**Six-axis robot arm for 210 kg loads**

**Who needs it**
- Machine builders who put floor-mounted robots into their own handling and spot-welding cells.
- They want one arm that lifts heavy parts and welding guns over a wide area and drops into cells already drawn.

**What it must do**
- Payload 210 kg, with its centre up to 200 mm ahead of the tool face and 200 mm off the tool axis.
- Reach 2700 mm to the wrist centre.
- Speeds, base to tool: 120, 105, 110, 170, 160 and 220 degrees/s.
- Travel: base ±180 degrees, forearm roll ±200, wrist bend ±110, tool one full turn each way.
- Repeatability 0.1 mm.
- Two-shift duty; full load at full stretch for at most a quarter of each cycle.

**What it must fit**
- Floor plates 900 mm square, with eight M24 anchors at ±375/±288 and ±288/±375 mm from the centre, and a 20 mm pin hole midway between each pair.
- Tool face to ISO 9409-1-125-6-M10.
- The existing control cabinet: three-phase 400 V, 12 kVA, safety-rated axis limits, leads ending in two size 16B connectors.
- Two 12 mm air lines at 6 bar and 16 signal wires, carried along the arm to the elbow, where the customer's own hose pack starts.

**Limits**
- Mass at most 1250 kg.
- Moved by fork truck, forks up to 110 × 60 mm.
- Dry indoor shop, 5 to 45 °C, with dust and weld spatter.
- ISO 10218-1.

**Business**
- 200 arms a year.
- Middle price class: cost matters, but not before uptime.
- We machine, cut, form, weld, paint and assemble in house. Foundries, forges, gear makers, plastics moulders and drive suppliers are within reach.

**Design reasoning**

**What 210 kg asks of each joint**

The load weighs 210 × 9.81 = 2060 N. I place the tool face 250 mm from the wrist centre, so the load's centre lies √(450² + 200²) = 492 mm from the bend axis. That is 1.01 kN m, and the wrist's own weight brings it to about 1.1 kN m on axis 5. Axis 4 sees the same with the wrist bent. Axis 6 sees 2060 × 0.2 = 412 N m.

The elbow lies 1226 mm from the wrist centre, so the load alone puts 2060 × 1.718 = 3.5 kN m on axis 3. The elbow housing, forearm and wrist add about 1.5 kN m, which makes 5.0. Axis 2 sees about 11.9 kN m at full stretch, roughly half of it the arm's own weight.

**Where the reach comes from**

Axis 2 stands 330 mm ahead of axis 1, the lower arm is 1150 mm long, and the forearm runs 1210 mm out and 200 mm up: 330 + 1150 + 1226 = 2706 mm. The lower arm stops 5 degrees short of level, which costs 4 mm of it. With a lower arm of 1145 mm the reach would end at 2697 mm, 3 mm short.

A parallel linkage could keep the elbow's drive down at the shoulder. That saves up to 73 kg at the elbow, or 73 × 9.81 × 1.15 = 0.8 kN m on axis 2. But it needs a rod and crank sweeping behind the arm, and it ties the elbow's travel to the shoulder's. I put the drive in the elbow.

The lower arm hangs on one side of the shoulder. The reducer's own pair of main bearings carries it, and the harness climbs inside the hollow arm from the open far side.

**Helping the shoulder**

A 48 N m motor through 170:1 at 85 % gives 6.9 kN m, and the reducer is rated at 7.0. Neither carries 11.9. A counterweight 0.5 m behind the axis would have to weigh 5700 / (9.81 × 0.5) = 1160 kg, about as much as the whole arm.

So a hydropneumatic cylinder pulls on a pin 250 mm from axis 2. With a 45 mm bore and a 25 mm rod, 214 bar gives 23.5 kN, or about 5.7 kN m with the arm at 85 degrees. The motor then holds 6.2 kN m. If the gas is lost, the brake just holds: 72 × 170 = 12.2 kN m. That is 3 % over 11.9, with nothing left for wear or for stopping a moving arm, so before release motor 2 needs a stronger brake, sized to stop the full load without the balancer. A brake of 101 N m would already put the axis's peak of 17.2 kN m on the reducer, and leave only 17.2 - 11.9 = 5.3 kN m to slow the arm. The torque has to be worked out from the angle that a stop may take, the heat that the brake can bear and what the reducer and the other brakes stand, and then whether such a brake fits the motor.

**Six drives**

All joints use bought cycloidal reducers whose main bearings are the joint's bearings. At 85 % efficiency the rated torques are:
- axis 1: 3.5 kN m
- axis 3: 4.9 kN m, where the reducer sets the limit
- axis 4: 1385 N m
- axis 5: 1436 N m
- axis 6: 823 N m

The speeds fit too. Axis 2 runs closest, at 17.5 rpm × 170 = 2975 of 3000 rpm.

Axes 1 and 4 need an open centre for cables, so their motors stand beside the axis and drive a centre gear on a hollow reducer. The order of the stages matters. The gears of axis 1 have 0.1 mm of backlash at 132.5 mm radius. Ahead of a 35.6:1 reducer that is 0.06 mm at the wrist; behind it, 2 mm.

**A forearm with its motor on the inside**

Motor 5 on the bend axis itself would stand about 120 mm out past the forearm's back. Instead it lies across an open channel, 600 mm behind the axis, and drives through a toothed belt in a closed room behind the channel's wall. The motor sits on a slotted plate with two jack screws for tension. Motor 6 goes inside the wrist housing.

**Iron links, aluminium forearm**

At 200 a year a sand-casting pattern pays, and cores make the hollow links that welding would build from many plates. Five links are ductile iron. In aluminium the lower arm's 13 mm walls would need about 31 mm for the same stiffness, and save only about a tenth of the weight.

The forearm is different. Its 12 mm wall in A356 would be 5 mm in iron, too thin to pour reliably at this length, and the same wall in iron would weigh 2.6 times as much on the axis with the least torque to spare. Most machined faces carry 3 mm of stock, and reducer seats are bored H7.

**Smaller pieces**

- Gears are 42CrMo4, hobbed and then induction-hardened at the teeth, which keeps their form without grinding the flanks.
- The two cable tubes, the bearing cap and the motor adapter are turned from C45.
- Brackets, covers and plates are cut by laser, and bent where needed.
- The cable box on the wrist is milled from aluminium. The guide for the cable coil is sintered nylon, because its wings, roof and mandrel are one piece.

**Cables through six joints**

Power and signals enter at two 16B sockets on the base. The harness rises through a 100 mm tube on axis 1, climbs the lower arm and reaches a bracket on the elbow, where the two air lines and the user wires end. Beyond it a separate forearm harness, which can be changed by itself, passes a lined tube on axis 4. With 0.9 m free, 220 degrees twists it by 245 degrees a metre; its cores take 360.

At axis 5 the lines to motor 6 become two flat bands wound 3.5 times round the axis. No cable crosses axis 6. Eleven clips and a gland in the conduit hold the harness on both sides of axes 1 to 5.

**Standing, lifting and stopping**

Axis 2 at peak, the balancer and the overhung weight put about 25 kN m on the floor. Shared over the eight anchors, that is about 13 kN on the worst ones, with the arm over a corner. Two pockets, 122 × 74 mm, run through the base for forks.

At full load, reach and speed the arm holds 7.2 kJ about axis 1. The space under the turntable takes buffers for 0.75 kJ at most. The stops therefore catch only an overrun at set-up speed, some 12 J, and the cabinet's safety-rated limits hold the ranges.

**Building and servicing it**

The order is base, reducer 1, turntable, motor 1, the drive of axis 2, then the lower arm. The elbow is built on a bench with both its drives. Forearm, wrist and belt follow, then axis 6 as one cartridge. The balancer is pinned unpressurised and charged afterwards.

Every reducer has a grease inlet and an outlet. The lower arm's covers come off in halves, with the harness in place. Each axis has machined seats for a pin or blade that sets its zero.

**Check against the brief**

- Payload and load centre: met on static torque at axes 4, 5 and 6, with 1.1 of 1.385, 1.1 of 1.436 and 0.41 of 0.82 kN m. Axis 2 isn't shown: 6.2 of 6.9 rests on estimated weights, which must be summed from the model, and at 5 °C the gas pulls 5 % less than at 20. Axis 3 misses its continuous rating slightly at full stretch, with about 5.0 against 4.9 kN m. Its peak is 12.25 and its motor is good for 5.7, so it can lift and hold the load there, but steady work at that torque shortens the reducer's life.
- Duty: to be tested, axis 3 first. The reducers' lives and the tilting moments on their bearings must be worked out for the two-shift cycle before that; if reducer 3 falls short, a larger one must go in.
- Reach: met; with axis 2 at its 85-degree end it is 330 + 1150 × sin 85° + 1226 = 2702 mm.
- Speeds: met by gearing and motor speed without load. Lifting the full load at full stretch asks 43 N m of motor 2 at 2975 rpm, where its 7.5 kW sustain 24, and 31 N m of motor 3 at 3534 rpm, where its 5.5 kW sustain 15. Motors 4 and 5 also pass their rated power at full load and speed, so the short-time torque of all four has to be checked; cycle times to be tested.
- Travel: met, ±183, ±220, ±125 and ±360 degrees. In the last 4 degrees of the elbow's downward travel the wrist can reach the shoulder, and with the lower arm far forward it can reach the turntable and base; the controller must bar those poses.
- Repeatability: to be tested.
- Mass: to be weighed; about 1100 kg is an estimate from a similar robot, not a sum of the parts.
- Floor plate and anchors: met; the base spans 806 of 900 mm, with the eight anchor holes and four 20 mm pin holes where the brief puts them.
- Forks: met on size, 122 × 74 mm for 110 × 60; balance on the forks is to be tested.
- Tool face: met, with six M10 on a 125 mm circle, an 80 mm recess and a 10 mm pin hole.
- Air and signals: met, two 12 mm hoses and 16 cores, ending at the elbow.
- Supply: 400 V and the 16B connectors are met. The motors' ratings add up to 25.4 kW, so the draw over a real cycle against 12 kVA is to be tested. Lifting the full load at full stretch and speed takes 13.4 kW on axis 2 alone; whether the cabinet can give it for a short time is still to be asked of the buyer.
- Shop conditions: to be tested. The cable ways are open, so the arm carries no IP rating. How to keep spatter off the harness, and what the motors give at 45 °C, must be settled before release.
- ISO 10218-1: missed as long as brake 2 can't stop the arm without the balancer or a broken belt lets the wrist drop. The rest is to be assessed with the cabinet. The mechanical stops must not be counted as limiting devices.
- Volume: the processes suit 200 a year.
- Price class: not costed.

One more trade-off: brake 5 sits on the motor side of the belt, so a broken belt lets the wrist drop. With 210 kg on the tool that can't stay: before release, a brake on reducer 5's input shaft must replace the motor's, so that the wrist holds at every stop without the belt. It will stand out past the forearm's back, where its clearance must be checked, and as a belt that breaks in motion still drops the load, nobody may stand under it. Holding alone takes 1100 / 141 = 7.8 N m there; what a stop adds, the brake's seat, a longer input shaft and the way of its leads have to be worked out.

Neither of the two brake changes due before release is in the model yet: it still has the weaker brake on motor 2, and brake 5 on the motor side of the belt.

design.py (build123d, millimetres) builds the pieces and their assembly, and ends with product, the parts list, where each made piece names the folder of its shop programs. Its other words: bodies: what moves as one, the first standing still; joins: how the copies of a body hold; joints: a tree, each at 0 in the pose drawn; stops: copies that meet at the end of a range; loops: pins that close a linkage; couples: gears, screws, belts and cables; followers: pushed along until they touch; cables: drawn only; order: each copy with the way it comes from, and how far; show: about six seconds of the product at work; stands: false if it is held, hung or bolted down; mounted: what a wall, door or bench holds; pushed: stays until it is moved on; yearly: how many are made in a year; spec: the ratings, loads, sizes and flows of such a product; drives: what moves each axis; tools: tool points with their payload; tolerances: datums, sizes and fits that matter, by piece. Part 1 of 5:

FILE: design.py
"""Six-axis robot: 210 kg payload, 2700 mm reach. The arm points to -x; each link has its origin on its own axis."""
import functools
import math
from typing import NamedTuple

from build123d import *


CUT, KEEP = Mode.SUBTRACT, Mode.INTERSECT
WAYS = {"+x": (1, 0, 0), "-x": (-1, 0, 0), "+y": (0, 1, 0), "-y": (0, -1, 0), "+z": (0, 0, 1), "-z": (0, 0, -1)}
PITCH = {3: 0.5, 4: 0.7, 5: 0.8, 6: 1, 8: 1.25, 10: 1.5, 12: 1.75, 16: 2}  # ISO 261
TAP_DRILL = {3: 2.5, 4: 3.3, 5: 4.2, 6: 5, 8: 6.8, 10: 8.5, 12: 10.2, 16: 14}
CLEARANCE = {3: 3.4, 4: 4.5, 5: 5.5, 6: 6.6, 8: 9, 10: 11, 12: 13.5, 16: 17.5}  # ISO 273
COUNTERBORE = {4: 8, 5: 10, 6: 11, 8: 15, 10: 18, 12: 20, 16: 26}
CAP_HEAD = {3: (5.5, 2.5), 4: (7, 3), 5: (8.5, 4), 6: (10, 5), 8: (13, 6), 10: (16, 8), 12: (18, 10), 16: (24, 14)}  # ISO 4762: head, key
BUTTON_HEAD = {4: (7.6, 2.2, 2.5), 5: (9.5, 2.75, 3), 6: (10.5, 3.3, 4), 8: (14, 4.4, 5)}  # ISO 7380: head, height, key
KEYS = {19: (6, 2.8), 20: (6, 2.8), 22: (6, 2.8), 35: (10, 3.3)}  # DIN 6885: width, depth in the hub
DRILL_POINT = 118
PLUG = (10, 1, 8)  # DIN 906 taper plug: thread, pitch, length
GAUGE = 6  # the pins and the blade that the zeros are set with
EDGE_BREAK = 0.5  # on the cut edges that a hand meets


def polar(r, angle, centre=(0, 0)):
    return centre[0] + r * math.cos(math.radians(angle)), centre[1] + r * math.sin(math.radians(angle))


def circle_of(d, count, start=0.0, centre=(0, 0)):
    return [polar(d / 2, start + 360 * k / count, centre) for k in range(count)]


def spots(axis, level, points):
    """Points in space from points on the plane square to an axis; they give the other two of x, y, z in that order."""
    return [{"x": (level, u, v), "y": (u, level, v), "z": (u, v, level)}[axis[-1]] for u, v in points]


def facing(point, way):
    return Location(Plane(point, z_dir=WAYS.get(way, way)))


class Holes(NamedTuple):
    """Like holes. way: out of the metal; depth: of the full diameter; thread: size, depth and a fine pitch; flat: a counterbore or spot face;
    lead: the chamfer of the mouth."""
    at: list
    way: tuple
    d: float
    depth: float
    thread: tuple = ()
    flat: bool = False
    ream: bool = False
    lead: float = 0

    def pitch(self):
        return self.thread[2] if len(self.thread) > 2 else PITCH[self.thread[0]]

    def mouth(self):
        """The diameter in the face, over the thread and the chamfer."""
        return (self.thread[0] if self.thread else self.d) + 2 * self.lead

    def chamfered(self):
        return self._replace(lead=EDGE_BREAK)

    def reversed(self):
        """The same through holes, from their far end."""
        return self._replace(at=[tuple(Vector(p) - Vector(self.way) * (self.depth - 0.5)) for p in self.at], way=tuple(-Vector(self.way)), depth=self.depth + 3)

    def seen_from(self, place):
        local = Plane(place)
        way = local.to_local_coords(local.origin + Vector(self.way))
        return self._replace(at=[tuple(local.to_local_coords(Vector(p))) for p in self.at], way=tuple(way))


def tapped(at, way, m, depth, through=False):
    return Holes(at, WAYS.get(way, way), TAP_DRILL[m], depth + (3.75 if through else 2.5) * PITCH[m], (m, depth + through * 2 * PITCH[m]))


def port(at, way, wall):
    """A grease hole through a wall, tapped for a taper plug."""
    d, pitch, length = PLUG
    return Holes(at, WAYS.get(way, way), d - pitch, wall + 4, (d, length + 2 * pitch, pitch))


def gauge_hole(at, way, depth):
    return Holes([at], WAYS[way], GAUGE, depth, ream=True)


class Slot(NamedTuple):
    """A slot with round ends, between two points on the plane square to its axis."""
    axis: str
    start: tuple
    end: tuple
    mouth: float
    floor: float
    width: float = GAUGE


class Seat(NamedTuple):
    """A bored seat with a lead-in; mouth and floor lie along its axis."""
    axis: str
    d: float
    mouth: float
    floor: float
    at: tuple = (0, 0)
    lead: float = 1


class Screws(NamedTuple):
    """A pattern of screws. at: on the face with the threads; way: toward the heads; grip: from that face to the heads."""
    at: list
    way: str | tuple
    m: int
    length: float
    grip: float

    def lifted(self, by):
        return [tuple(Vector(p) + Vector(WAYS.get(self.way, self.way)) * by) for p in self.at]

    def threads(self, through=0):
        return tapped(self.at, self.way, self.m, through or math.ceil(self.length - self.grip + 2 * PITCH[self.m]), bool(through))

    def holes(self):
        return Holes(self.lifted(self.grip), WAYS[self.way], CLEARANCE[self.m], self.grip + 0.5)

    def sinks(self, depth):
        return Holes(self.lifted(self.grip + depth), WAYS[self.way], COUNTERBORE[self.m], depth, flat=True)

    def places(self, link=Location()):
        return [link * facing(p, self.way) for p in self.lifted(self.grip)]


class Reducer(NamedTuple):
    """A cycloidal reducer. Depths run back from the output face; bolts: circle, count, thread; race: bore, outside, width of a main bearing."""
    out_d: float
    flange_d: float
    body_d: float
    mouth: float
    top: float
    seat: float
    length: float
    case_bolts: tuple
    out_bolts: tuple
    race: tuple
    input_d: float
    ratio: float


class Motor(NamedTuple):
    """A servo motor. bolts: circle, thread; shaft: diameter, length, thread in its end."""
    frame: float
    length: float
    flange: float
    pilot: float
    bolts: tuple
    shaft: tuple
    cap: float
    plug_d: float


# ---- Axes
SHOULDER_X, SHOULDER_Z = -330, 665
ARM, RISE, FORE, HAND = 1150, 200, 1210, 250
HUB = (SHOULDER_X, SHOULDER_Z)
SHOULDER = Pos(SHOULDER_X, 0, SHOULDER_Z)
ELBOW = SHOULDER * Pos(0, 0, ARM)
WRIST = ELBOW * Pos(-FORE, 0, RISE)
STOCK = 3  # on the machined faces of the castings
CAST_BREAK = 1  # what facing leaves of a cast chamfer
FIT = 0.04  # play of turned fits, off the shaft
PRESS = 0.02  # interference of a ball bearing's tight ring

# ---- Bought drives
R1 = Reducer(358, 460, 384, 10, 10, 74, 128, (424, 18, 16), (312, 18, 16), (336, 372, 24), 148, 35.61)
R2 = Reducer(290, 366, 316, 12, 24, 48, 128, (342, 24, 12), (210, 18, 16), (258, 304, 24), 56, 170)
R3 = Reducer(250, 325, 276, 12, 23, 45, 110, (301, 24, 12), (210, 18, 16), (232, 266, 20), 56, 192.75)
R4 = Reducer(205, 280, 232, 10, 20, 38, 95, (258, 16, 10), (180, 24, 10), (194, 222, 16), 88, 30)
R5 = Reducer(150, 212, 172, 8, 8, 24, 96, (194, 16, 8), (112, 12, 10), (136, 162, 12), 30, 141)
R6 = Reducer(130, 186, 150, 6.5, 38, 58, 85, (171, 16, 8), (102, 12, 10), (118, 142, 12), 34, 121)
M1 = Motor(176, 254, 18, 114.3, (200, 12), (35, 79, 12), 28, 25)
M2, M3 = M1._replace(length=326), M1._replace(length=280)
M4 = Motor(130, 206, 12, 110, (145, 8), (22, 55, 8), 8, 23)
M5 = M6 = Motor(100, 168, 11, 95, (115, 8), (19, 55, 6), 16, 22)
PILOT_HEIGHT, PILOT_BORE = 4, 6
GEARS_1 = (2.5, 26, 106, 28)  # module, pinion, wheel, face width
GEARS_4 = (2, 25, 95, 22)
BACKLASH = 0.05  # off the teeth of each gear
BELT_PITCH, BELT_WIDTH, PULLEY_TEETH = 8, 20, (24, 36)  # HTD 1440-8M-20

# Output faces and motor flanges along their axes, each in the frame of the link that carries the motor
OUT_1, OUT_2, OUT_3, OUT_4, OUT_5, OUT_6 = 278, 148, 250, -420, 72, -225
FLANGE_1, FLANGE_2, FLANGE_3, FLANGE_4, FLANGE_5, FLANGE_6 = 440, -62, 45, -167, 86, -126
SEAT_1, SEAT_2, SEAT_3, SEAT_4, SEAT_5, SEAT_6 = OUT_1 - R1.seat, OUT_2 - R2.seat, OUT_3 - R3.seat, OUT_4 + R4.seat, OUT_5 + R5.seat, OUT_6 + R6.seat
MOTOR_1_ANGLE, MOTOR_1_TURN = -77, 20
MOTOR_1_AT = polar(GEARS_1[0] * (GEARS_1[1] + GEARS_1[2]) / 2, MOTOR_1_ANGLE)
MOTOR_4_AT = (-GEARS_4[0] * (GEARS_4[1] + GEARS_4[2]) / 2, RISE)
MOTOR_5_AT = (600, -12)
SPIGOT, LONG_SPIGOT = 20, 31  # length of the bored seat of a reducer's case; the long one runs on past the screws' threads
CORE_ROOM = 5  # a side, wherever a reducer runs on past its seat into a cored room
ROOM_2, ROOM_3, ROOM_5 = (reducer.body_d / 2 + CORE_ROOM for reducer in (R2, R3, R5))

# ---- Base
FOOT_PAD, FOOT_TOP, BASE_TOP, BASE_WALL = 8, 30, 192, 16
ANCHOR_A, ANCHOR_B, ANCHOR_D, ANCHOR_SINK, FLOOR_PIN_D = 375, 288, 26, (47, 4), 20  # M24 anchors on ISO 7089 washers, 44 across
CORNERS = [(1, 1), (-1, 1), (-1, -1), (1, -1)]
FOOT = [(402, 246, 12), (402, 303, 14), (303, 402, 14), (228, 402, 12), (228, 345, 20), (335, 246, 20)]
PLATE_HALF = [(-316, -222, 10), (-403, -240, 12), (-403, -304, 14), (-304, -403, 14), (-224, -403, 12), (-210, -385, 8),
              (210, -385, 8), (224, -403, 12), (304, -403, 14), (403, -304, 14)]
PLATE_NOSE = (-458, 0, 382)
BASE_FLANK, BASE_CONE = 33, [(FOOT_TOP - 2, 376, 381), (BASE_TOP, 276, 377)]  # height, radius, half width over the flat sides
FORK_POCKET, FORK_WALL = [(-348, 90, 14), (-226, 90, 14), (-226, 164, 14), (-348, 164, 14)], 11
BASE_RING = (466, 150)  # outside, underside
BOX_X, BOX_HALF, BOX_TOP, BOX_WALL = (236, 355), 135, 222, 16
BOX_MOUTH = (119, 60, 196)
BOX_RIB = (266, 343, 190)  # under the track of the stop: from, to, underside

# ---- Turntable
TABLE_UNDER, TABLE_TOP, DECK_TOP = 271, 346, 400
TABLE = [(0, TABLE_UNDER), (270, TABLE_UNDER, 3), (271, 301), (283, 304, 2), (283, 340, 6), (200, TABLE_TOP), (0, TABLE_TOP)]
TABLE_GROOVE = [(190, 260), (256, 260), (253, 326, 8), (192, 326, 8)]
DECK = [(0, 330), (176, 330), (168, DECK_TOP, 14), (0, DECK_TOP)]
GEAR_ROOM = [(0, 260), (139, 260), (139, 345), (143, 382, 10), (0, 382)]
PINION_ROOM = (100, 291)  # diameter, floor
TUBE_1 = (110, 100)
HUB_2 = [(0, -45), (169, -45, 6), (192, -16, 16), (195, 132, 3), (0, 132)]
HUB_2_ROOM = [(0, -80), (50, -80), (50, -46), (72, -44, 4), (74, 3, 6), (ROOM_2, 3, 8), (ROOM_2, SEAT_2 - LONG_SPIGOT - 4), (155, SEAT_2 - LONG_SPIGOT), (155, 103),
              (182, 103), (182, 140), (0, 140)]
HUB_2_LIP = 372
SHOULDER_SIDE = [(-521, SHOULDER_Z), (-517, 590, 250), (-478, 480, 400), (-404, 335, 90), (-345, 298), (-125, 298), (-112, 400, 200), (-139, SHOULDER_Z)]
SHOULDER_PLAN = [(-560, 128), (-560, 26), (-492, -46, 150), (-420, -120, 250), (-122, -258, 16), (-20, -210), (-20, 128)]
SHOULDER_WALL = 17
DISH_R, DISH_FLOOR = 158, -15
BASIN_SIDE = [(-488, SHOULDER_Z), (-488, 590, 240), (-430, 452, 130), (-172, 385), (-172, SHOULDER_Z)]
BASIN_END = [(DISH_FLOOR, 900), (DISH_FLOOR, 545, 30), (-80, 446, 50), (-300, 376), (-300, 900)]
BASIN_MOUTH = (-180, -45)  # the basin is open to the rear from here on
SHOULDER_ROOM_END = [(-205, 300), (110.5, 300), (109, 540, 12), (2, 540, 20), (-68, 431), (-205, 387, 10)]
FRONT_WINDOW = [(-35, 372, 26), (45, 372, 26), (45, 490, 26), (-35, 490, 26)]
SIDE_WINDOW = [(-350, 362, 28), (-196, 362, 28), (-196, 444, 28), (-350, 444, 28)]
APRON_WALL = [(-236, -240), (-122, -290), (-20, -240), (-30, -180), (-120, -226, 8), (-210, -184, 8)]
APRON_TOP = 427
LABEL = ((-304, -173.7, 361), 245.2, 88, 42)  # middle, the way that it faces, width, height
MOTOR_BLOCK, MOTOR_POST = 158, 48
BRACKET_Y, BRACKET_TOP_Y, BRACKET_FLANGE_Y = (76, 92), 100, 140
BRACKET = [(-150, 340), (262, 340), (440, 580), (440, 654), (40, 735, 400), (-150, 735)]
BRACKET_WINDOW = [(-42, 404, 8), (170, 404, 12), (170, 517, 12), (-68, 517, 8)]
BRACKET_TOP = [(-20, 719), (40, 719, 380), (440, 638), (440, 654), (40, 735, 400), (-20, 735)]
BRACKET_STRUT = [(236, 338), (268, 338), (426, 556), (406, 572), (282, 412), (150, 412), (150, 395), (272, 395)]
ANCHOR_AT, ANCHOR_BOSS, ANCHOR_FACE = (435, 605), 104, 188
HORN = [(-142, 725), (-104, 725), (-106, 748, 6), (-140, 746, 6)]
STOP_2_FACES = (204, 0)
STOP_2_LUGS = [[polar(185, STOP_2_FACES[0], HUB), polar(248, STOP_2_FACES[0], HUB) + (2,), (-470, 488)],
               [polar(185, STOP_2_FACES[1], HUB), (-135, 570), polar(246, -7, HUB) + (4,), polar(246, STOP_2_FACES[1], HUB) + (2,)]]
STOP_2_Y = (94, 131)
FLANK_PAD, BOSS_PAD = ((-381, -130, 345), 243, 30, 18), ((412, 140), 36, 662)  # middle, the way that it faces, width, height; middle, diameter, top
NOSE_LUG = [(-384, 330), (-384, 268, 5), (-340, 256), (-290, 256), (-290, 268), (-262, 272), (-262, 330)]
NOSE_POCKET = (-325, 0, 76, 30, 12)
STRIKER = (-326, -293, 12, 240)  # from, to, half width, underside
TABLE_TABS = [[(235, -20), (350, 0, 6), (350, 30, 6), (235, 60)], [(200, 130), (372, 120, 8), (372, 150, 8), (150, 215)]]
TABLE_TAB_Z = (322, 336)
MARK_1 = (-89, 320, 76, 38)  # angle, height, width, height of the field
GATE_PAD = (286, 70, 322, 30)  # face, width, height over the floor, height

# ---- Lower arm: height, front, rear, near and far face, near and far edge radius
# It is shaped up to ARM_TOP; a straight piece, let in where the arm is plain, makes up its length
ARM_PIECE = (720, 5)  # height, length
ARM_TOP = ARM - ARM_PIECE[1]
ARM_ROWS = [(0, -205, 205, 140, 300, 10, 30), (55, -199, 203, 140, 300, 10, 30), (110, -181, 199, 141, 302, 12, 31), (165, -157, 196, 148, 306, 16, 33),
            (215, -140, 199, 172, 313, 20, 37), (255, -132, 204, 192, 321, 24, 40), (305, -122, 212, 220, 331, 26, 44), (420, -101, 221, 224, 355, 28, 52),
            (520, -90, 223, 226, 368, 28, 58), (610, -84, 220, 226, 374, 28, 60), (720, -79, 212, 226, 380, 28, 60), (780, -79, 206, 222, 382, 26, 56),
            (870, -86, 199, 191, 384, 22, 47), (925, -97, 195, 190, 385, 18, 42), (1000, -120, 189, 190, 385, 14, 36), (1060, -151, 183, 190, 385, 12, 32),
            (1105, -168, 176, 190, 385, 10, 30), (ARM_TOP, -173, 173, 190, 385, 10, 30)]
ARM_PARTING, ARM_DRAFT, ARM_WALL, ARM_PLATE = 258, 2.5, 13, 28
ARM_ROOM_NEAR = [(0, 176), (110, 176), (215, 188), (305, 233), (520, 239), (720, 239), (780, 236), (870, 206), (ARM_TOP, 206)]
ARM_RECESS, ARM_SHOULDERS, STOP_3_HALF, STOP_3_R = 242, (-219, -236), 22, 177
ARM_MOUTH, ARM_CENTRE = 244, 150  # far openings, and the relief in the middle of each seat
STOP_2 = (66, 108, 202, 238, 97)  # from and to angle, radii, face
STOP_2_RIB = [(115, 228), (225, 228), (225, 290), (205, 286)]
ARM_LUG = [polar(190, 40), polar(222, 46) + (3,), polar(190, 53)]
ARM_WINDOW = (78, 570, 50, 98)
ARM_FIELDS = [(56, 382, 94, 38, 223), (3, 902, 96, 37, 190)]  # middle, width, height, face
ARM_SCALLOP, SCALLOP_FLOOR = [(250, 240), (180, 285, 30), (180, 445, 50), (250, 502)], 246
CRANK_AT, CRANK_R, CRANK_Y, CRANK_GAP = polar(250, -4.5), 44, (155, 262), 42
BALANCER_Y, PIN_D = 205, 45

# ---- Elbow housing
HUB_3 = [(0, 112), (134, 112, 14), (152, 132, 30), (173, 184, 30), (173, 236, 2), (0, 236)]
HUB_3_ROOM = [(0, 20), (50, 20), (50, 61), (72, 63, 4), (74, 130, 4), (130, 130, 4), (ROOM_3, 136, 4), (ROOM_3, SEAT_3 - LONG_SPIGOT - 4),
              (135, SEAT_3 - LONG_SPIGOT), (135, 208), (161, 208), (161, 250), (0, 250)]
HUB_3_LIP = 330
HUB_3_CORNERS = (140, 10, 86)  # the corners of the pad of motor 3 are cored behind their threads: side, radius, floor
NECK = [(0, SEAT_4 - STOCK), (155, SEAT_4 - STOCK), (155, -224, 16), (135, -190, 12), (0, -190)]
NECK_ROOM = [(0, -400), (113, -400), (113, -346), (138, -340, 4), (138, -232, 10), (122, -206, 6), (37, -206), (37, -180), (0, -180)]
TUBE_4, TUBE_4_SEAL = (60, 52), (80, 8)
NECK_SEAL_BOSS = (100, -184)
BULGE, BULGE_Y = [(0, -302), (25, -302, 7), (44, -188), (0, -188)], -140
MOTOR_4_PLATE, PINION_4_ROOM = -191, (72, 64, -294)  # behind and before the lug, floor
PINION_4_LUG = (86, -231, -247)  # carries the pinion's bearing: diameter, from, to
GUSSET_SIDE = [(-281, 125), (-264, 42, 3), (-131, -113), (-90, -142), (-68, -132), (-228, 125)]
GUSSET_END = [(-132, 125), (-55, 42, 60), (168, -172), (186, -172), (186, 125)]
GUSSET_POCKET_SIDE = [(-256, 110), (-245, 52, 10), (-108, -106), (-60, -106), (-60, 110)]
GUSSET_POCKET_END = [(-88, 110), (-40, 56, 40), (112, -90, 5), (112, 110)]
WEB, WEB_Y = [(-262, 125), (-255, 44), (-120, -108), (0, 0), (0, 125)], (112, 134)
SHELF_NOSE = [(-295, 186, 20), (-345, 100)]  # the shelf runs on over the gusset and out into the neck's far side
SHELF, SHELF_Z = [(-200, -10), (-95, 45, 30), (-30, 114), (-30, 186), *SHELF_NOSE], (108, 138)
GUSSET_RELIEF = [(-254, SHELF_Z[0], 8), (-241, 51, 20), (-180, -20, 5), (-180, SHELF_Z[0], 8)]
NECK_PAD = (-340, 42, 88, -163)  # middle, length, height, face
NECK_TOP_PAD = (-333, 40, 84, 163)
STOP_3_LUGS, STOP_3_Y, STOP_3_OUT = [(145, 161), (69, 85)], (182, 234), 216

# ---- Forearm: length, near edge of the flanges and its height, height at the parting, back, its height and edge radius
FOREARM_ROWS = [(0, 95, 108, 108, 230, 102, 3), (90, 95, 108, 108, 230, 102, 3), (170, 75, 113, 110, 230, 102, 4), (258, 42, 120, 112, 230, 102, 6),
                (400, -10, 132, 115, 230, 102, 8), (560, -47, 141, 117, 230, 102, 10), (660, -53, 141, 116, 230, 100, 12), (725, -54, 140, 113, 196, 92, 14),
                (796, -50, 138, 107, 132, 74, 14)]
FOREARM_PARTING, WALL_Y, CHANNEL_HALF, CHANNEL_FLARE, CHANNEL_BLEND = 108, (100, 112), 97, 0.215, 16
BELT_ROOM = [(0, 220, ROOM_5), (560, 220, 90), (650, 220, 88), (700, 198, 82), (745, 158, 72)]  # length, back, half height: 10 or more inside the skin
ROOT_CORE = (127, 28, 136, 760)  # carries the belt room on into the root: middle, depth, height, end
ROOT_OUT, ROOT_FRONT, ROOT_SEAT, ROOT_END, ROOT_BORE = FORE + OUT_4, 757, 765, 825, 116
ROOT_RELIEF = (151, 5)
ROOT = [(0, ROOT_FRONT), (138, ROOT_FRONT, 3), (155, 793, 20), (155, ROOT_END + STOCK), (144, ROOT_END + STOCK), (143, 796, 3), (0, 796)]
ROOT_PAD, ROOT_STEP = (793, 64, 94, -159), (801, 60, 2)  # step: from, height, depth
ZERO_LINE = (-40, 114, 133, 3, 1.5)  # on the wall by axis 5: angle, radii, width, depth
PIVOT_BOSS, PIVOT_MOUTH, MOTOR_MOUTH = (214, 136), 178, 84
PIVOT_RIB, BELT_WINDOW = (12, 12), (184, 124, 16)  # across the belt room: thickness, radius; its window: floor, height, radius
ACCESS = (431, 170, 184, 4)  # middle, length, height, thickness
ACCESS_MOUTH = (431, 108, 76)
MOTOR_PLATE = (124, (-76, 104), 10)  # length, lower and upper edge, thickness
MOTOR_SLOTS, SLOT_TRAVEL = [(u, v) for u in (-45, 45) for v in (-63, 93)], 5  # the upper screws lie clear above the conduit
PAD_Y, MOTOR_PAD, MOTOR_HOLE = SEAT_5, (517, 692, 92), (98, 88)

# ---- Wrist housing
SNOUT = [(0, SEAT_6 - STOCK), (90, SEAT_6 - STOCK), (90, -132, 30), (86, -95, 60), (80, -30), (0, -30)]
SNOUT_BAND = [(80, SEAT_6 - STOCK), (93, SEAT_6 - STOCK), (93, -143, 3), (88, -138), (80, -138)]
BARREL = [(0, -72), (95, -72, 3), (96, 69), (0, 69)]
PIVOT_RELIEF, PIVOT_HUB = (218, 69), (164, 76)
TAIL, TAIL_END = [(-84, -64, 8), (66, -64, 8), (66, 64, 8), (-84, 64, 8)], 132
MOTOR_ROOM = [(-54, -54, 20), (54, -54, 20), (54, 54, 20), (-54, 54, 20)]
SNOUT_ROOM = [(0, -180), (72, -180), (72, -141), (79, -137), (79, -119, 3), (0, -119)]
CABLE_LANE, LANE_START, COIL_FLOOR = [(-76, -36, 6), (-40, -36), (-40, 36), (-76, 36, 6)], 18, -62
TAIL_CORE, TAIL_CORE_START = [(-76, -47, 6), (-40, -47), (-40, 47), (-76, 47, 6)], 74  # behind the kidneys the lane widens into the tail's corners
OVAL_CORE, OVAL_CORE_FLOOR = [(-111, -23, 10), (-56, -35, 10), (-56, 35, 10), (-111, 23, 10)], -84  # under the oval boss, from the motor's room
OVAL, OVAL_Y = (66, 40, 92), (-102, -110)  # radii, distance between them
OVAL_PILOT = (104, 5)  # centres the cable box's bearing on axis 5: bore, depth
PIVOT_ROOM = (84, 7)  # takes the grease that leaves reducer 5: diameter, depth
KIDNEY = (68, 84, 40, 105, 12)  # radii, angles, depth
SNOUT_PAD, SNOUT_BOSSES = (-121, 20, 93), ([(-89, -59), (-89, 59)], 14)  # middle, side, top; places, diameter
ZERO_5_AT, ZERO_5_LUG = (96, 75), (20, 46)  # the lug's width and near face


# ---- Cast radii: the radius, and the middles of the edges that take it
BASE_BLENDS = [(5, (0, -234, 192), (-375, 0, 30))]
FLANK_BLENDS = [(14, (-345, -13, 298), (-235, 128, 298), (-441, 128, 407), (-434, -104, 394)),
                (8, (-235, -206, 298))]
SHOULDER_BLENDS = [(14, (-330, -15, 823), (-238, -15, 665), (-163, -206, 406), (-147, -45, 499)),
                   (5, (-176, -233, 427), (-25, -212, 382), (-30, -180, 382), (-27, -196, 427)),
                   (3, (-330, -45, 823))]
BRACKET_BLENDS = [(10, (341, 76, 489), (341, 92, 489), (424, 72, 554), (211, 92, 395), (211, 76, 395), (384, 76, 619), (401, 40, 565), (282, 40, 412),
                   (272, 40, 395), (255, 92, 368), (255, 76, 368), (401, 116, 565), (282, 116, 412), (272, 116, 395), (413, 100, 653),
                   (426, 88, 657)),
                  (5, (240, 92, 679), (219, 76, 412), (383, 92, 611), (-20, 92, 727)),
                  (4, (243, 100, 694), (57, 92, 404), (263, 140, 390))]
TABLE_BLENDS = [(8, (0, -271, 301), (-38, 170, 346), (19, -251, 393), (109, -219, 393), (-21, -233, 393), (128, -179, 394), (64, -235, 343),
                 (10, -87, 400), (-15, -273, 341), (150, -213, 342), (90, -48, 400), (95, -88, 422), (55, -70, 422), (-35, -103, 422),
                 (-54, -143, 422), (111, -132, 367))]
TURNTABLE_BLENDS = [(8, (-76, -111, 400), (-38, -184, 386), (282, 19, 336), (282, 19, 322), (150, 23, 400), (255, 4, 342)),
                    (3, (57, 76, 404), (150, 72, 412), (-514, 128, 529), (308, 124, 322), (-522, 95, 536), (268, 114, 338))]
ARM_BLENDS = [(6, (11, 141, 202), (9, 150, 170), (180, 246, 362), (46, 177, 227), (-27, 151, 232), (-64, 162, 198)),
              (3, (219, 246, 389), (0, 190, 968), (-5, 166, 261), (47, 97, 227), (-27, 168, 262), (43, 97, 197), (135, 190, 906), (81, 190, 945),
               (-74, 190, 961))]
GUSSET_BLENDS = [(12, (-256, 12, 110), (-237, 112, 110), (-237, -88, 110)),
                 (6, (-122, 36, -46), (-197, 26, -36), (-131, 146, -113), (-68, 156, -132), (-110, 122, -128), (-90, 161, -142)),
                 (3, (-142, 32, -13))]
ELBOW_BLENDS = [(10, (-191, -184, 200), (-190, 54, 138), (-140, 134, 60), (-190, 42, 108), (-320, -155, 200), (-352, 0, 355), (-239, 4, 45),
                 (-85, 157, 138), (-190, -5, 123), (-325, 134, 122)),
                (4, (93, 112, 0), (-164, 134, 108), (-278, 155, 108)),
                (4, (-140, 22, 138), (-140, 22, 108))]
WRIST_BLENDS = [(8, (-119, -86, 30)),
                (4, (-49, 0, -82), (-49, 0, 82))]


# ---- Where the drives lie, each in the frame of the link that carries its motor, but those of axis 2 in the lower arm's
def placed(point, way, right):
    return Location(Plane(point, x_dir=right, z_dir=WAYS[way]))


def bolt_circle(bolts, place, depth, start=0.5):
    d, count = bolts[:2]
    return [tuple((place * Pos(u, v, -depth)).position) for u, v in circle_of(d, count, 360 * start / count)]


def on(place, points, lift=0):
    return [tuple((place * Pos(u, v, lift)).position) for u, v in points]


def motor_screws(motor, place, way, length):
    return Screws(bolt_circle((motor.bolts[0], 4), place, 0), way, motor.bolts[1], length, motor.flange)


def dowel(reducer):
    """The diamond pin that clocks a link on a reducer's output: diameter, length and place."""
    d, count, m = reducer.out_bolts
    size = (10, 24) if m > 10 else (6, 16)
    return *size, Rot(0, 0, 360 / count) * Pos(d / 2, 0, -size[1] / 2)


def dowel_hole(reducer, place, way):
    d, length, at = dowel(reducer)
    return Holes([tuple((place * at * Pos(0, 0, length / 2)).position)], WAYS[way], d, length / 2 + 2, ream=True)


X, Y, Z = WAYS["+x"], WAYS["+y"], WAYS["+z"]
REDUCER_1, REDUCER_2, REDUCER_3 = placed((0, 0, OUT_1), "+z", X), placed((0, OUT_2, 0), "+y", X), placed((0, OUT_3, 0), "+y", X)
REDUCER_4, REDUCER_5, REDUCER_6 = placed((OUT_4, 0, RISE), "-x", Y), placed((0, OUT_5, 0), "-y", X), placed((OUT_6, 0, 0), "-x", Y)
MOTOR_1 = placed((*MOTOR_1_AT, FLANGE_1), "-z", (*polar(1, MOTOR_1_TURN), 0))
MOTOR_2, MOTOR_3 = placed((0, FLANGE_2, 0), "+y", X), placed((0, FLANGE_3, 0), "+y", X)
MOTOR_4 = placed((FLANGE_4, *MOTOR_4_AT), "-x", WAYS["-y"])
MOTOR_5, MOTOR_6 = placed((MOTOR_5_AT[0], FLANGE_5, MOTOR_5_AT[1]), "+y", Z), placed((FLANGE_6, 0, 0), "-x", Y)
TO_ELBOW, TO_WRIST = Pos(0, 0, ARM), Pos(FORE, 0, -RISE)  # the elbow's frame seen from the lower arm, and from the forearm
SHOULDER_OF_SHAFT, REAR_GAP, NOTCH = 5, 7, (52, 194, 27)  # notch: width, inner radius, floor over the seat
O_RING, O_GROOVE, TUBE_O_RING = 2, (2.7, 1.5), (3, 4, 2.5)  # cord; width and depth of its groove
SEAL_LIP = 1  # how far a shaft opens a seal's lip
EYE_BOLTS = (64, 186)  # from the rear of motors 1 and 3, and of motor 2
PLUG_AT, PLUG_REACH, PLUG_OUT = 0.145, 52, 0.95  # motor plugs: apart in frames, length, height in diameters

# ---- Gears and belt. Each pinion lies in its rotor's frame, with a tooth toward its wheel
ROTOR_1 = placed((*MOTOR_1_AT, FLANGE_1), "-z", (*polar(1, MOTOR_1_ANGLE + 180), 0))
ROTOR_4 = placed((FLANGE_4, *MOTOR_4_AT), "-x", Y)
PINION_1, PINION_4 = (56, 119, (48, 10)), (40, 108, (34, 6))  # hub, far end, end washer; the washers bear 1.8 times their screws' preload
BEARING_6003, BEARING_6204, BEARING_6816, BEARING_6908 = (17, 35, 10), (20, 47, 14), (80, 100, 10), (40, 62, 12)
CIRCLIP, CIRCLIP_GROOVE = (1.75, 4.4), {47: 49.5, 40: 37.5}  # DIN 472 and DIN 471: thickness, width; the grooves' diameters
CIRCLIP_SLOT = 1.85
PINION_4_RACE, PINION_4_COLLAR = 66, 44  # where its bearing starts, and the shoulder that it lies on
SLEEVE_1, SLEEVE_4, WHEEL_PILOT = (114, -110, 47), (62, -149, -16), 3  # input sleeves: bore, from and to the output face
SLEEVE_RACE = (12, 20)  # each sleeve runs in two bearings: what they add to the diameter, width
SLEEVE_RACES = {R1: (-24, -106), R4: (-40, -84)}  # where they start, from the output face: one at each end of the carrier
WHEEL_1 = placed((0, 0, OUT_1 + SLEEVE_1[2]), "+z", (*polar(1, MOTOR_1_ANGLE + 180 / GEARS_1[2]), 0))
WHEEL_4 = placed((OUT_4 - SLEEVE_4[1], 0, RISE), "+x", (0, *polar(1, 180 + 180 / GEARS_4[2])))
INPUT_LENGTH = {35: 165, 19: 69}  # from the motor's flange to the end of the input gear
CAP_5_Y, CAP_5 = OUT_5 + R5.length, (170, 8, 64, 40, 20)  # outside, thickness, hub, bore, height of the hub
RACE_Y, PULLEY_SPACER = CAP_5_Y + 2, (27, 5)  # both pulleys run 26 mm beyond a bearing that starts here
PULLEY_WIDTH, PULLEY_FLANGE, END_WASHER = 28, (66, 1.5), (28, 5)
PULLEY_Y = [RACE_Y + BEARING_6204[2] + PULLEY_SPACER[1] + end for end in (0, PULLEY_WIDTH)]
BELT_BACK, PITCH_LINE = 2.2, 0.686
PULLEY_D = [round(teeth * BELT_PITCH / math.pi - 2 * PITCH_LINE, 2) for teeth in PULLEY_TEETH]
PULLEY_GROOVE = (2.6, 3.4, 6, 0.8)  # HTD 8M: radius of the root, depth, flare in degrees, radius of the tips
PULLEY_KEY = (22, 3.5)  # DIN 6885 A: length, depth in the shaft
PULLEY_SLEEVE = (32, 64)  # the pulley shaft over the motor's: diameter, and its end from the motor's flange
HOUSING, HOUSING_FLANGE, HOUSING_SPIGOT = (59, 40, 90), (84, 7, 70), (50, 5)  # outside, bore, length; outside, thickness, screw circle; diameter, length
HOUSING_AT, MOTOR_PULLEY_AT = (placed((MOTOR_5_AT[0], y, MOTOR_5_AT[1]), "+y", Z) for y in (PAD_Y, PULLEY_Y[0]))
CAP_5_AT, PULLEY_5_AT = placed((0, CAP_5_Y, 0), "+y", X), placed((0, PULLEY_Y[0], 0), "+y", X)
ADAPTER_6, CAP_SPIGOT = (148, OUT_6 + R6.length), 6
INPUT_SEAL, PILOT_O_RING = (28, CAP_5[3], 7), (90, 2.5)  # on the shaft of reducer 5; under the pilot of motor 6
ADAPTER_6_AT = placed((ADAPTER_6[1], 0, 0), "+x", Y)
TUBE_1_FLANGE, TUBE_4_FLANGE, TUBE_LIP = (150, 6, 132), (94, 4, 78), 10  # outside, thickness, screw circle
TUBE_1_AT = placed((0, 0, OUT_1 - R1.length + REAR_GAP), "+z", X)
TUBE_4_AT = placed((OUT_4, 0, RISE), "+x", Y)
TUBE_4_SEAL_AT = placed((NECK_SEAL_BOSS[1] - TUBE_4_SEAL[1] - 1, 0, RISE), "+x", Y)
TUBE_O_RING_D = TUBE_1[0] - 2 * TUBE_O_RING[2] + TUBE_O_RING[0]
TUBE_1_LENGTH, TUBE_1_GROOVE, TUBE_4_LENGTH, TUBE_PLAY = 248, 234, 240, 0.12
LINER, LINER_AT = (TUBE_4[1] - 0.4, 46), TUBE_4_AT * Pos(0, 0, -TUBE_4_FLANGE[1])  # acetal, between the twisting cables and tube 4: outside, bore
LINER_LENGTH = TUBE_4_FLANGE[1] + TUBE_4_LENGTH + 2

# ---- Tool flange, ISO 9409-1-125-6-M10
TOOL_FLANGE, TOOL_RECESS, TOOL_CIRCLE, TOOL_PIN, FLANGE_LIP = 160, (80, 8), 125, (10, 12), 5
TOOL_FACE = HAND + OUT_6
TOOL_THREADS = tapped(spots("z", TOOL_FACE, circle_of(TOOL_CIRCLE, 6)), "+z", 10, 16).chamfered()
TOOL_PIN_HOLE = Holes(spots("z", TOOL_FACE, [polar(TOOL_CIRCLE / 2, 270)]), Z, *TOOL_PIN, ream=True).chamfered()

# ---- Screws of the drives
CASE_1_SCREWS = Screws(bolt_circle(R1.case_bolts, REDUCER_1, R1.seat, 0), "+z", 16, 55, NOTCH[2])
CASE_2_SCREWS = Screws(bolt_circle(R2.case_bolts, SHOULDER * REDUCER_2, R2.seat), "+y", 12, 45, R2.seat - R2.top)
CASE_3_SCREWS = Screws(bolt_circle(R3.case_bolts, REDUCER_3, R3.seat), "+y", 12, 40, R3.seat - R3.top)
CASE_4_SCREWS = Screws(bolt_circle(R4.case_bolts, REDUCER_4, R4.seat), "-x", 10, 35, R4.seat - R4.top)
CASE_5_SCREWS = Screws(bolt_circle(R5.case_bolts, REDUCER_5, R5.seat), "-y", 8, 35, R5.seat - R5.top)
CASE_6_SCREWS = Screws(bolt_circle(R6.case_bolts, REDUCER_6, R6.seat), "-x", 8, 35, R6.seat - R6.top)
OUT_1_SCREWS = Screws([p for p in bolt_circle(R1.out_bolts, REDUCER_1, 0) if math.dist(p[:2], MOTOR_1_AT) > PINION_ROOM[0] * 0.7], "-z", 16, 140, 112)
OUT_2_SCREWS = Screws(bolt_circle(R2.out_bolts, REDUCER_2, 0), "+y", 16, 50, ARM_PLATE - 2)
OUT_3_SCREWS = Screws(bolt_circle(R3.out_bolts, TO_ELBOW * REDUCER_3, 0), "+y", 16, 50, ARM_PLATE - 2)
OUT_4_SCREWS = Screws(bolt_circle(R4.out_bolts, TO_WRIST * REDUCER_4, 0), "-x", 10, 45, ROOT_OUT - ROOT_SEAT)
OUT_5_SCREWS = Screws(bolt_circle(R5.out_bolts, REDUCER_5, 0), "+y", 10, 90, 75)
OUT_6_SCREWS = Screws(bolt_circle(R6.out_bolts, REDUCER_6, 0), "-x", 10, 30, 14)
MOTOR_1_SCREWS, MOTOR_2_SCREWS = motor_screws(M1, MOTOR_1, "+z", 40), motor_screws(M2, SHOULDER * MOTOR_2, "-y", 40)
MOTOR_3_SCREWS, MOTOR_4_SCREWS = motor_screws(M3, MOTOR_3, "-y", 40), motor_screws(M4, MOTOR_4, "+x", 25)
MOTOR_5_SCREWS, MOTOR_6_SCREWS = motor_screws(M5, MOTOR_5, "-y", 20), motor_screws(M6, MOTOR_6, "+x", 20)
WHEEL_1_SCREWS = Screws(bolt_circle(((R1.input_d + SLEEVE_1[0]) / 2, 6), WHEEL_1, 0), "+z", 6, 20, GEARS_1[3] / 2 - WHEEL_PILOT)
WHEEL_4_SCREWS = Screws(bolt_circle(((R4.input_d + SLEEVE_4[0]) / 2, 6), WHEEL_4, 0), "+x", 6, 20, GEARS_4[3] / 2 - WHEEL_PILOT)
TUBE_1_SCREWS = Screws(bolt_circle((TUBE_1_FLANGE[2], 4), TUBE_1_AT, 0), "-z", 6, 12, TUBE_1_FLANGE[1])
TUBE_4_SCREWS = Screws(bolt_circle((TUBE_4_FLANGE[2], 4), TUBE_4_AT, 0), "-x", 6, 12, TUBE_4_FLANGE[1])
LINER_SCREWS = Screws(bolt_circle((TUBE_4_FLANGE[2], 2), LINER_AT, 0, 0), "-x", 4, 8, TUBE_4_FLANGE[1] + 0.5)
CAP_5_SCREWS = Screws(bolt_circle((160, 8), CAP_5_AT, 0), "+y", 5, 16, CAP_5[1])
ADAPTER_6_SCREWS = Screws(spots("x", ADAPTER_6[1], [polar(69.5, 90 * k + a) for k in range(4) for a in (-14, 14)]), "+x", 5, 20, FLANGE_6 - ADAPTER_6[1])


def shaft_screw(motor, place, way, reach, length):
    """The screw in a motor shaft's end; reach: from the motor's flange to its head."""
    return Screws([tuple((place * Pos(0, 0, motor.shaft[1])).position)], way, motor.shaft[2], length, reach - motor.shaft[1])


SHAFT_1_SCREW = shaft_screw(M1, MOTOR_1, "-z", PINION_1[1] + PINION_1[2][1], 70)
SHAFT_2_SCREW, SHAFT_3_SCREW = shaft_screw(M2, SHOULDER * MOTOR_2, "+y", INPUT_LENGTH[35], 110), shaft_screw(M3, MOTOR_3, "+y", INPUT_LENGTH[35], 110)
SHAFT_4_SCREW = shaft_screw(M4, MOTOR_4, "-x", PINION_4[1] + PINION_4[2][1], 75)
SHAFT_5_SCREW = shaft_screw(M5, MOTOR_5, "+y", PULLEY_Y[1] + END_WASHER[1] - FLANGE_5, 90)
SHAFT_6_SCREW = shaft_screw(M6, MOTOR_6, "-x", INPUT_LENGTH[19], 25)
PULLEY_SCREW = Screws([(0, PULLEY_Y[1] - 1, 0)], "+y", 6, 20, END_WASHER[1] + 1)
HOUSING_SCREWS = Screws(bolt_circle((HOUSING_FLANGE[2], 4), HOUSING_AT, 0, 0), "+y", 5, 12, HOUSING_FLANGE[1])

# ---- Grease: each reducer has an inlet and, across its gears from there, an outlet that opens to the outside
# The holes also take the clamping screws on the machine
GREASE_1 = port(spots("z", DECK_TOP, [(112, -22), (-72, -78)]), "+z", DECK_TOP - GEAR_ROOM[-1][1])
GREASE_2 = port(spots("y", DISH_FLOOR, [polar(132, a, HUB) for a in (-15, 15)]), "-y", 18)
GREASE_ARM = [port(spots("y", out + ARM_PLATE, [(x, z) for x in (-60, 60)]), "+y", ARM_PLATE - 6) for z, out in ((0, OUT_2), (ARM, OUT_3))]
DRAIN_PIPE, DRAIN_HOLE = (13, 6, 130), 17  # leads out through the arm's cover: across flats, bore, length
GREASE_3 = port(spots("y", HUB_3[0][1], [polar(116, a) for a in (-20, 20)]), "-y", 18)
GREASE_4 = port(spots("x", NECK[-1][1], [polar(98, a, (0, RISE)) for a in (40, 100)]), "+x", 16)
OUTLET_4_AT, OUTLET_4_ROOM, OUTLET_4_NOTCH = (0, -62), (134, 6), 24  # in the carrier's face; the room behind it; the way to it through the forearm's root
OUTLET_4 = port(spots("x", ROOT_OUT, [OUTLET_4_AT]), "-x", TUBE_LIP - 1)
GREASE_5, GREASE_PIPE = port(on(CAP_5_AT, [(-62, 0)], CAP_5[1]), "+y", CAP_5[1] + CAP_SPIGOT), 60  # its pipe leads past the belt and out through the pivot cover
OUTLET_5 = port([(0, 58, BARREL[2][0] + 0.5)], (0, *polar(1, 97)), 56)  # between two output screws into the room under the carrier
BULGE_PLUG, COLLAR = (-206, -178), (15, 3)  # a DIN 908 plug with its sealing ring
GREASE_BULGE = port([(*BULGE_PLUG, RISE)], "-y", 26)
BULGE_SPOT = Holes([(BULGE_PLUG[0], BULGE_PLUG[1] - 6, RISE)], WAYS["-y"], 18, 6, flat=True)


def case_port(reducer, angle, depth):
    """In the frame of a reducer: through its flange, between two screws."""
    return port([(*polar(reducer.flange_d / 2, angle), -depth)], (*polar(1, angle), 0), (reducer.flange_d - reducer.out_d) / 2 - 4)


CASE_PORTS = {1: [case_port(R1, 90, R1.seat - 8)], 6: [case_port(R6, side * 67.5, (R6.top + R6.seat) / 2) for side in (1, -1)]}

# ---- Floor and accessory holes
ANCHORS = [(sx * a, sy * b) for sx, sy in CORNERS for a, b in ((ANCHOR_A, ANCHOR_B), (ANCHOR_B, ANCHOR_A))]
ANCHOR_HOLES = Holes(spots("z", FOOT_TOP - ANCHOR_SINK[1], ANCHORS), Z, ANCHOR_D, FOOT_TOP - ANCHOR_SINK[1] + 1).chamfered()
ANCHOR_SINKS = Holes(spots("z", FOOT_TOP, ANCHORS), Z, *ANCHOR_SINK, flat=True).chamfered()
FLOOR_PINS = Holes(spots("z", FOOT_TOP, [(sx * (ANCHOR_A + ANCHOR_B) / 2, sy * (ANCHOR_A + ANCHOR_B) / 2) for sx, sy in CORNERS]), Z, FLOOR_PIN_D, FOOT_TOP + 1, ream=True).chamfered()
SOLE_MOUTHS = [Holes([(x, y, 0) for x, y, _ in holes.at], WAYS["-z"], holes.d, 2 * EDGE_BREAK).chamfered() for holes in (ANCHOR_HOLES, FLOOR_PINS)]
# where the threads of reducer 1 come out beside the harness; those behind the fork pockets are out of reach
RING_MOUTHS = Holes([(x, y, BASE_RING[1]) for x, y, _ in CASE_1_SCREWS.at if abs(y) < -FORK_POCKET[1][0] - FORK_WALL - CASE_1_SCREWS.m], WAYS["-z"],
                    TAP_DRILL[CASE_1_SCREWS.m], PITCH[CASE_1_SCREWS.m], lead=PITCH[CASE_1_SCREWS.m] / 2 + EDGE_BREAK)
NECK_PAD_THREADS = tapped(spots("y", NECK_PAD[3], [(NECK_PAD[0] + 13 * a, RISE + 29 * b) for a, b in CORNERS]), "-y", 8, 12).chamfered()
TOP_PAD_THREADS = tapped(spots("z", RISE + NECK_TOP_PAD[3], [(NECK_TOP_PAD[0], y) for y in (-28, 28)]), "+z", 10, 15).chamfered()
ROOT_PAD_THREADS = tapped(spots("y", ROOT_PAD[3] + ROOT_STEP[2], [(ROOT_PAD[0] + 17, z) for z in (-21, 0, 21)]), "-y", 6, 7).chamfered()
ROOT_THREADS = tapped(spots("x", ROOT_FRONT, [(-120, z) for z in (-30, -10, 10, 30)]), "-x", 6, 10).chamfered()
BARREL_THREADS = tapped(spots("y", BARREL[0][1], [polar(85, a) for a in (120, 240)]), "-y", 6, 10)
SNOUT_THREADS = tapped(spots("y", BARREL[0][1], SNOUT_BOSSES[0]), "-y", 5, 7)

# ---- Stops. They take an overrun at set-up speed, 250 mm/s or some 12 J; that of axis 1 would take 0.75 kJ at most, of the 7.2 kJ at full load, reach and speed.
# The ranges are therefore held by the controller's safety-rated axis limits, which stop the arm first
# Axes 2 and 3: polyurethane bonded to a steel plate, which rated torque presses with 25 and 21 MPa
BUFFER, BUFFER_PLATE, BUFFER_HOLES, BUFFER_ON = (40, 36, 20), 4, [(-11, 0), (11, 0)], {2: "turntable", 3: "elbow"}


def on_lug(r, angle, centre, y, turn, along):
    (x, z), (u, w) = polar(r, angle, centre), polar(1, angle + turn)
    return Location(Plane((x, y, z), x_dir=along or (w, 0, -u), z_dir=(u, 0, w)))


BUFFER_AT = {2: [on_lug(224, a, HUB, sum(STOP_2_Y) / 2, turn, None) for a, turn in zip(STOP_2_FACES, (-90, 90))],
             3: [on_lug(195, a, (0, 0), 212, turn, Y) for a, turn in ((STOP_3_LUGS[0][1], 90), (STOP_3_LUGS[1][0], -90))]}
BUFFER_SCREWS = {k: [Screws(on(place, BUFFER_HOLES), tuple(Plane(place).z_dir), 6, 12, BUFFER_PLATE) for place in places] for k, places in BUFFER_AT.items()}
# Axis 1: the striker pushes a slider along its track into a buffer, at 184 degrees either way. The slider's nose, the keeper and its screws
# bear 59 kN without yielding, which is all that the reducer bears: 5 times its rated torque
TRACK_X, TRAVEL, TRACK_DEPTH, TRACK_PLAY = 306, 50, 14, 0.4
SLIDER, SLIDER_NOSE, TRACK_BUFFER = (48, 80, TRACK_DEPTH - TRACK_PLAY), (34, 52), (30, 24, 13)
KEEPER = (82, 248, 10)
KEEPER_AT = Pos(TRACK_X, 0, BOX_TOP - KEEPER[2])
TRACK_FLOOR, TRACK_END = BOX_TOP - KEEPER[2] - TRACK_DEPTH, TRAVEL + SLIDER[1] / 2 + TRACK_BUFFER[1]
SLIDER_AT = Pos(TRACK_X, TRAVEL, TRACK_FLOOR)
KEEPER_SCREWS = Screws(on(KEEPER_AT, [(a * 32.5, b * v) for a, b in CORNERS for v in (14, 103)]), "+z", 8, 20, KEEPER[2])

# ---- Zeros. At 0 a blade (axis 1), a pin (axes 2 to 5) or a bridge with two pins (axis 6) goes into the machined seats on both links
GAUGE_BLOCK, GAUGE_FOOT, GAUGE_AT = (28, 24, 45), (52, 12), Pos(249, -94, BOX_TOP - STOCK)
GAUGE_SCREWS = Screws(on(GAUGE_AT, [(0, -19), (0, 19)]), "+z", 6, 20, GAUGE_FOOT[1])
GAUGE_DOWEL, GAUGE_DOWEL_HOLE = 16, gauge_hole(tuple(GAUGE_AT.position), "+z", 9)
ZERO_1 = Slot("z", (228, GAUGE_AT.position.Y), (262, GAUGE_AT.position.Y), TABLE_UNDER, TABLE_UNDER + GAUGE), Slot("z", (-18, 0), (18, 0), GAUGE_BLOCK[2], GAUGE_BLOCK[2] - GAUGE)
ZERO_2 = gauge_hole((SHOULDER_X + 14, 114, SHOULDER_Z + HUB_2[3][0]), "+z", 12), gauge_hole((14, 114, STOP_2[3]), "+z", 40)
ZERO_3 = Slot("y", (-16, ARM - 172), (-16, ARM - 205), ARM_ROWS[-1][3], ARM_ROWS[-1][3] + GAUGE + 1), gauge_hole((-16, ARM_ROWS[-1][3] + GAUGE / 2 + 1, -HUB_3[3][0]), "-z", 11)
ZERO_4 = [Slot("x", (153, z), (162, z), face, face + deep) for z, face, deep in ((RISE, SEAT_4, 10), (0, ROOT_END, -10))]
ZERO_5 = gauge_hole((ZERO_5_AT[0], WALL_Y[0], ZERO_5_AT[1]), "-y", 7), gauge_hole((ZERO_5_AT[0], TAIL[1][0], ZERO_5_AT[1]), "+y", TAIL[1][0] - ZERO_5_LUG[1] + 2)
ZERO_6 = gauge_hole((SNOUT_PAD[0], 0, SNOUT_PAD[2]), "+z", 8), gauge_hole((0, -TOOL_FLANGE / 2, 10), "-y", 8)

CRANK = (SHOULDER_X + CRANK_AT[0], SHOULDER_Z + CRANK_AT[1])
BALANCER_LENGTH = math.dist(ANCHOR_AT, CRANK)
BALANCER_WAY = ((CRANK[0] - ANCHOR_AT[0]) / BALANCER_LENGTH, 0, (CRANK[1] - ANCHOR_AT[1]) / BALANCER_LENGTH)
BALANCER = placed((ANCHOR_AT[0], BALANCER_Y, ANCHOR_AT[1]), "+y", BALANCER_WAY)
# The arm meets its forward buffer after 291 mm of stroke, and would have crushed it flat after 308; the piston has room for 315
BARREL_D, BARREL_BORE, BARREL_X, BARREL_ROOM, ROD_D, PISTON = 80, 45, (58, 466), (76, 431), 25, (81, 116)
# Each eye holds a spherical plain bearing GE 45 of ISO 12240-1, lined with PTFE. It tilts 1 degree, and the full pull twists the anchor by 0.4
EYE, EYE_BALL = (84, 32), 60  # diameter and width; the ball's diameter
ACCUMULATOR_AT, ACCUMULATOR_TILT = (300, 120, -33), 155
ACCUMULATOR = [(0, -88), (16, -88), (16, -64), (50, -58, 30), (66, -20, 60), (66, 34, 22), (44, 55, 20), (13, 57), (13, 90, 2), (0, 90)]
ACCUMULATOR_SEAM = (66, 22, 2)  # radius, place, bead
VALVE_BLOCK = (405, 68, 66, 52, (-50, 12))  # middle, length, height, across
PIN_LENGTH, PIN_HEAD, PIN_GROOVE, PIN_SEAT = 107, (58, 8), (92, 12, 41), 105  # groove: from the head, width, diameter
PIN_AT = [placed((ANCHOR_AT[0], BALANCER_Y + EYE[1] / 2 + 0.5, ANCHOR_AT[1]), "+y", X), placed((CRANK_AT[0], CRANK_Y[1], CRANK_AT[1]), "+y", X)]
SET_SCREW, PIN_GROOVE_LEAD = (10, 20), 0.5
PIN_THREADS = [tapped([(x, place.position.Y - PIN_GROOVE[0], z + r)], "+z", SET_SCREW[0], r - PIN_D / 2, True)
               for place, (x, z), r in zip(PIN_AT, (ANCHOR_AT, CRANK_AT), (ANCHOR_BOSS / 2 + 1, CRANK_R))]

SHEET, BEND_R = 4, 4
PLATE, PLATE_AT = (256, 172, SHEET), placed((BOX_X[1], 0, sum(BOX_MOUTH[1:]) / 2), "+x", Y)
HAN_AT, HAN, HAN_CUTOUT, HAN_HOLES = (-22, -94), (43, 113, 27), (35, 86), (32, 103)  # size 16B bulkhead housing
HAN_LEVER = (57, 3, 26, 66, 10)  # width over both arms, their thickness, from and to along the housing, height of the pivot
BULKHEAD_AT, BULKHEAD = [(26, 42), (26, 0), (26, -42)], (20, 24, 18, 16, 6)  # thread, across flats, length outside and inside, nut
AIR_BORE, SOCKET_BORE = 12, 16
BOARD, BOARD_U, BOARD_HOLES, STANDOFF = (72, 116, 1.6), 80, (31, 53), (4.2, 25)
CELL_AT, CELL_PEGS = (0, 17), (2.64, 23.24, -6)  # the AA holder, and its two fixing holes: size, along, across
BOARD_AT = PLATE_AT * Pos(BOARD_U, 0, PLATE[2] - STANDOFF[1] - BOARD[2])
BOARD_POSTS = [(BOARD_U + a * BOARD_HOLES[0], b * BOARD_HOLES[1]) for a, b in CORNERS]
DOOR, DOOR_WINDOW, DOOR_AT = (68, 98, 2), (56, 76), PLATE_AT * Pos(BOARD_U, 0, PLATE[2])
PLATE_SCREWS = Screws(on(PLATE_AT, [(a * u, b * 78) for a, b in CORNERS for u in (40, 119)]), "+x", 6, 12, PLATE[2])
HAN_SCREWS = Screws(on(PLATE_AT, [(u + a * HAN_HOLES[0] / 2, b * HAN_HOLES[1] / 2) for u in HAN_AT for a, b in CORNERS], PLATE[2]), "+x", 4, 10, 5)
DOOR_SCREWS = Screws(on(DOOR_AT, [(0, -44), (0, 44)]), "+x", 4, 6, DOOR[2])
BOARD_SCREWS = Screws(on(PLATE_AT, BOARD_POSTS, PLATE[2] - STANDOFF[1]), "-x", 3, 8, BOARD[2])
EARTH_AT, EARTH_LUG = placed((BOX_X[0] + BOX_WALL, -62, 182), "+x", Y), (11, 1, 6, 18)  # ring and its thickness, barrel and its reach
ARM_EARTH_AT = placed((0, OUT_2 + ARM_PLATE, -75), "+y", Z)
EARTH_SCREW, ARM_EARTH_SCREW = (Screws(on(place, [(0, 0)]), way, 6, 10, EARTH_LUG[1]) for place, way in ((EARTH_AT, "+x"), (ARM_EARTH_AT, "+y")))

# ---- Harness brackets and covers. Covers and lids lie in liquid gasket, which is not drawn; the cable ways stay open, so no IP rating is given
STAND_AT = placed((0, 72, DECK_TOP), "+z", X)  # outer corner of the bend
STAND, STAND_FOOT, STAND_NOTCH = (126, 92), 34, 112
STAND_SCREWS = Screws(on(STAND_AT, [(u, -22) for u in (-53, 53)]), "+z", 6, 12, SHEET)
STAND_PLATE = [(-24, 0, 5), (72, 0, 5), (72, 140, 5), (8, 140, 5), (-24, 94, 20)]
STAND_PLATE_AT = STAND_AT * placed((0, -SHEET, 62), "-y", X)
STAND_PLATE_SCREWS = Screws(on(STAND_PLATE_AT, [(-4 + 7 * a, 16 + 8 * b) for a, b in CORNERS]), "-y", 4, 8, SHEET)
USER_AT = placed((-136, 162, SHELF_Z[1]), "+z", X)
USER, USER_FOOT, USER_LIP, USER_BULKHEADS = (92, 118), 34, 124, [(-30, 88), (0, 64), (30, 88)]  # its lip carries the clip that holds the whole trunk
FOREARM_PLUGS, FOREARM_PLUG = {5: (0, 30), 6: (-30, 30)}, (26, 40)  # for the forearm's harness, by motor; diameter, length
USER_SCREWS = Screws(on(USER_AT, [(u, -21) for u in (-18, 18)]), "+z", 6, 12, SHEET)
GUARD_AT = placed((ROOT_SEAT, -38, 0), "-x", Z)
GUARD, GUARD_FOOT, GUARD_LIP = (56, 92), 37, 26
GUARD_SCREWS = Screws(spots("x", ROOT_SEAT, [(-65, z) for z in (-14, 14)]), "-x", 6, 20, SHEET)
ARM_COVER, COVER_SEAM, GROMMET = (276, 2), 0.6, (56, 66, 78, 4)  # each in two halves, round a slit grommet: bore, groove, outside, lip
ARM_COVER_AT = [placed((0, row[4] + 1, z), "+y", X) for z, row in ((0, ARM_ROWS[0]), (ARM, ARM_ROWS[-1]))]
ARM_COVER_SCREWS = Screws([p for place in ARM_COVER_AT for p in on(place, circle_of(261, 6))], "+y", 6, 12, ARM_COVER[1])
BACK_Y = FOREARM_ROWS[0][4]
PIVOT_COVER, PIVOT_COVER_AT = (198, 2), placed((0, BACK_Y, 0), "+y", X)
PULLEY_COVER, PULLEY_COVER_AT = (110, 2), placed((MOTOR_5_AT[0], BACK_Y + 1, MOTOR_5_AT[1]), "+y", X)
PIVOT_COVER_SCREWS = Screws(on(PIVOT_COVER_AT, circle_of(188, 6, 30)), "+y", 4, 10, PIVOT_COVER[1])  # none where the rim runs into the side walls
PIVOT_COVER_THREADS = tapped(PIVOT_COVER_SCREWS.lifted(0.5), "+y", PIVOT_COVER_SCREWS.m, 10.5, through=True)  # they start clear of the cast face
PULLEY_COVER_SCREWS = Screws(on(PULLEY_COVER_AT, circle_of(97, 4, 45)), "+y", 4, 10, PULLEY_COVER[1])
ACCESS_AT = placed((ACCESS[0], WALL_Y[0], 0), "-y", X)
ACCESS_SCREWS = Screws(on(ACCESS_AT, [(67 * a, 83 * b) for a, b in CORNERS]), "-y", 6, 12, ACCESS[3])
TAIL_COVER, TAIL_COVER_AT = 2, placed((TAIL_END, 0, 0), "+x", Y)
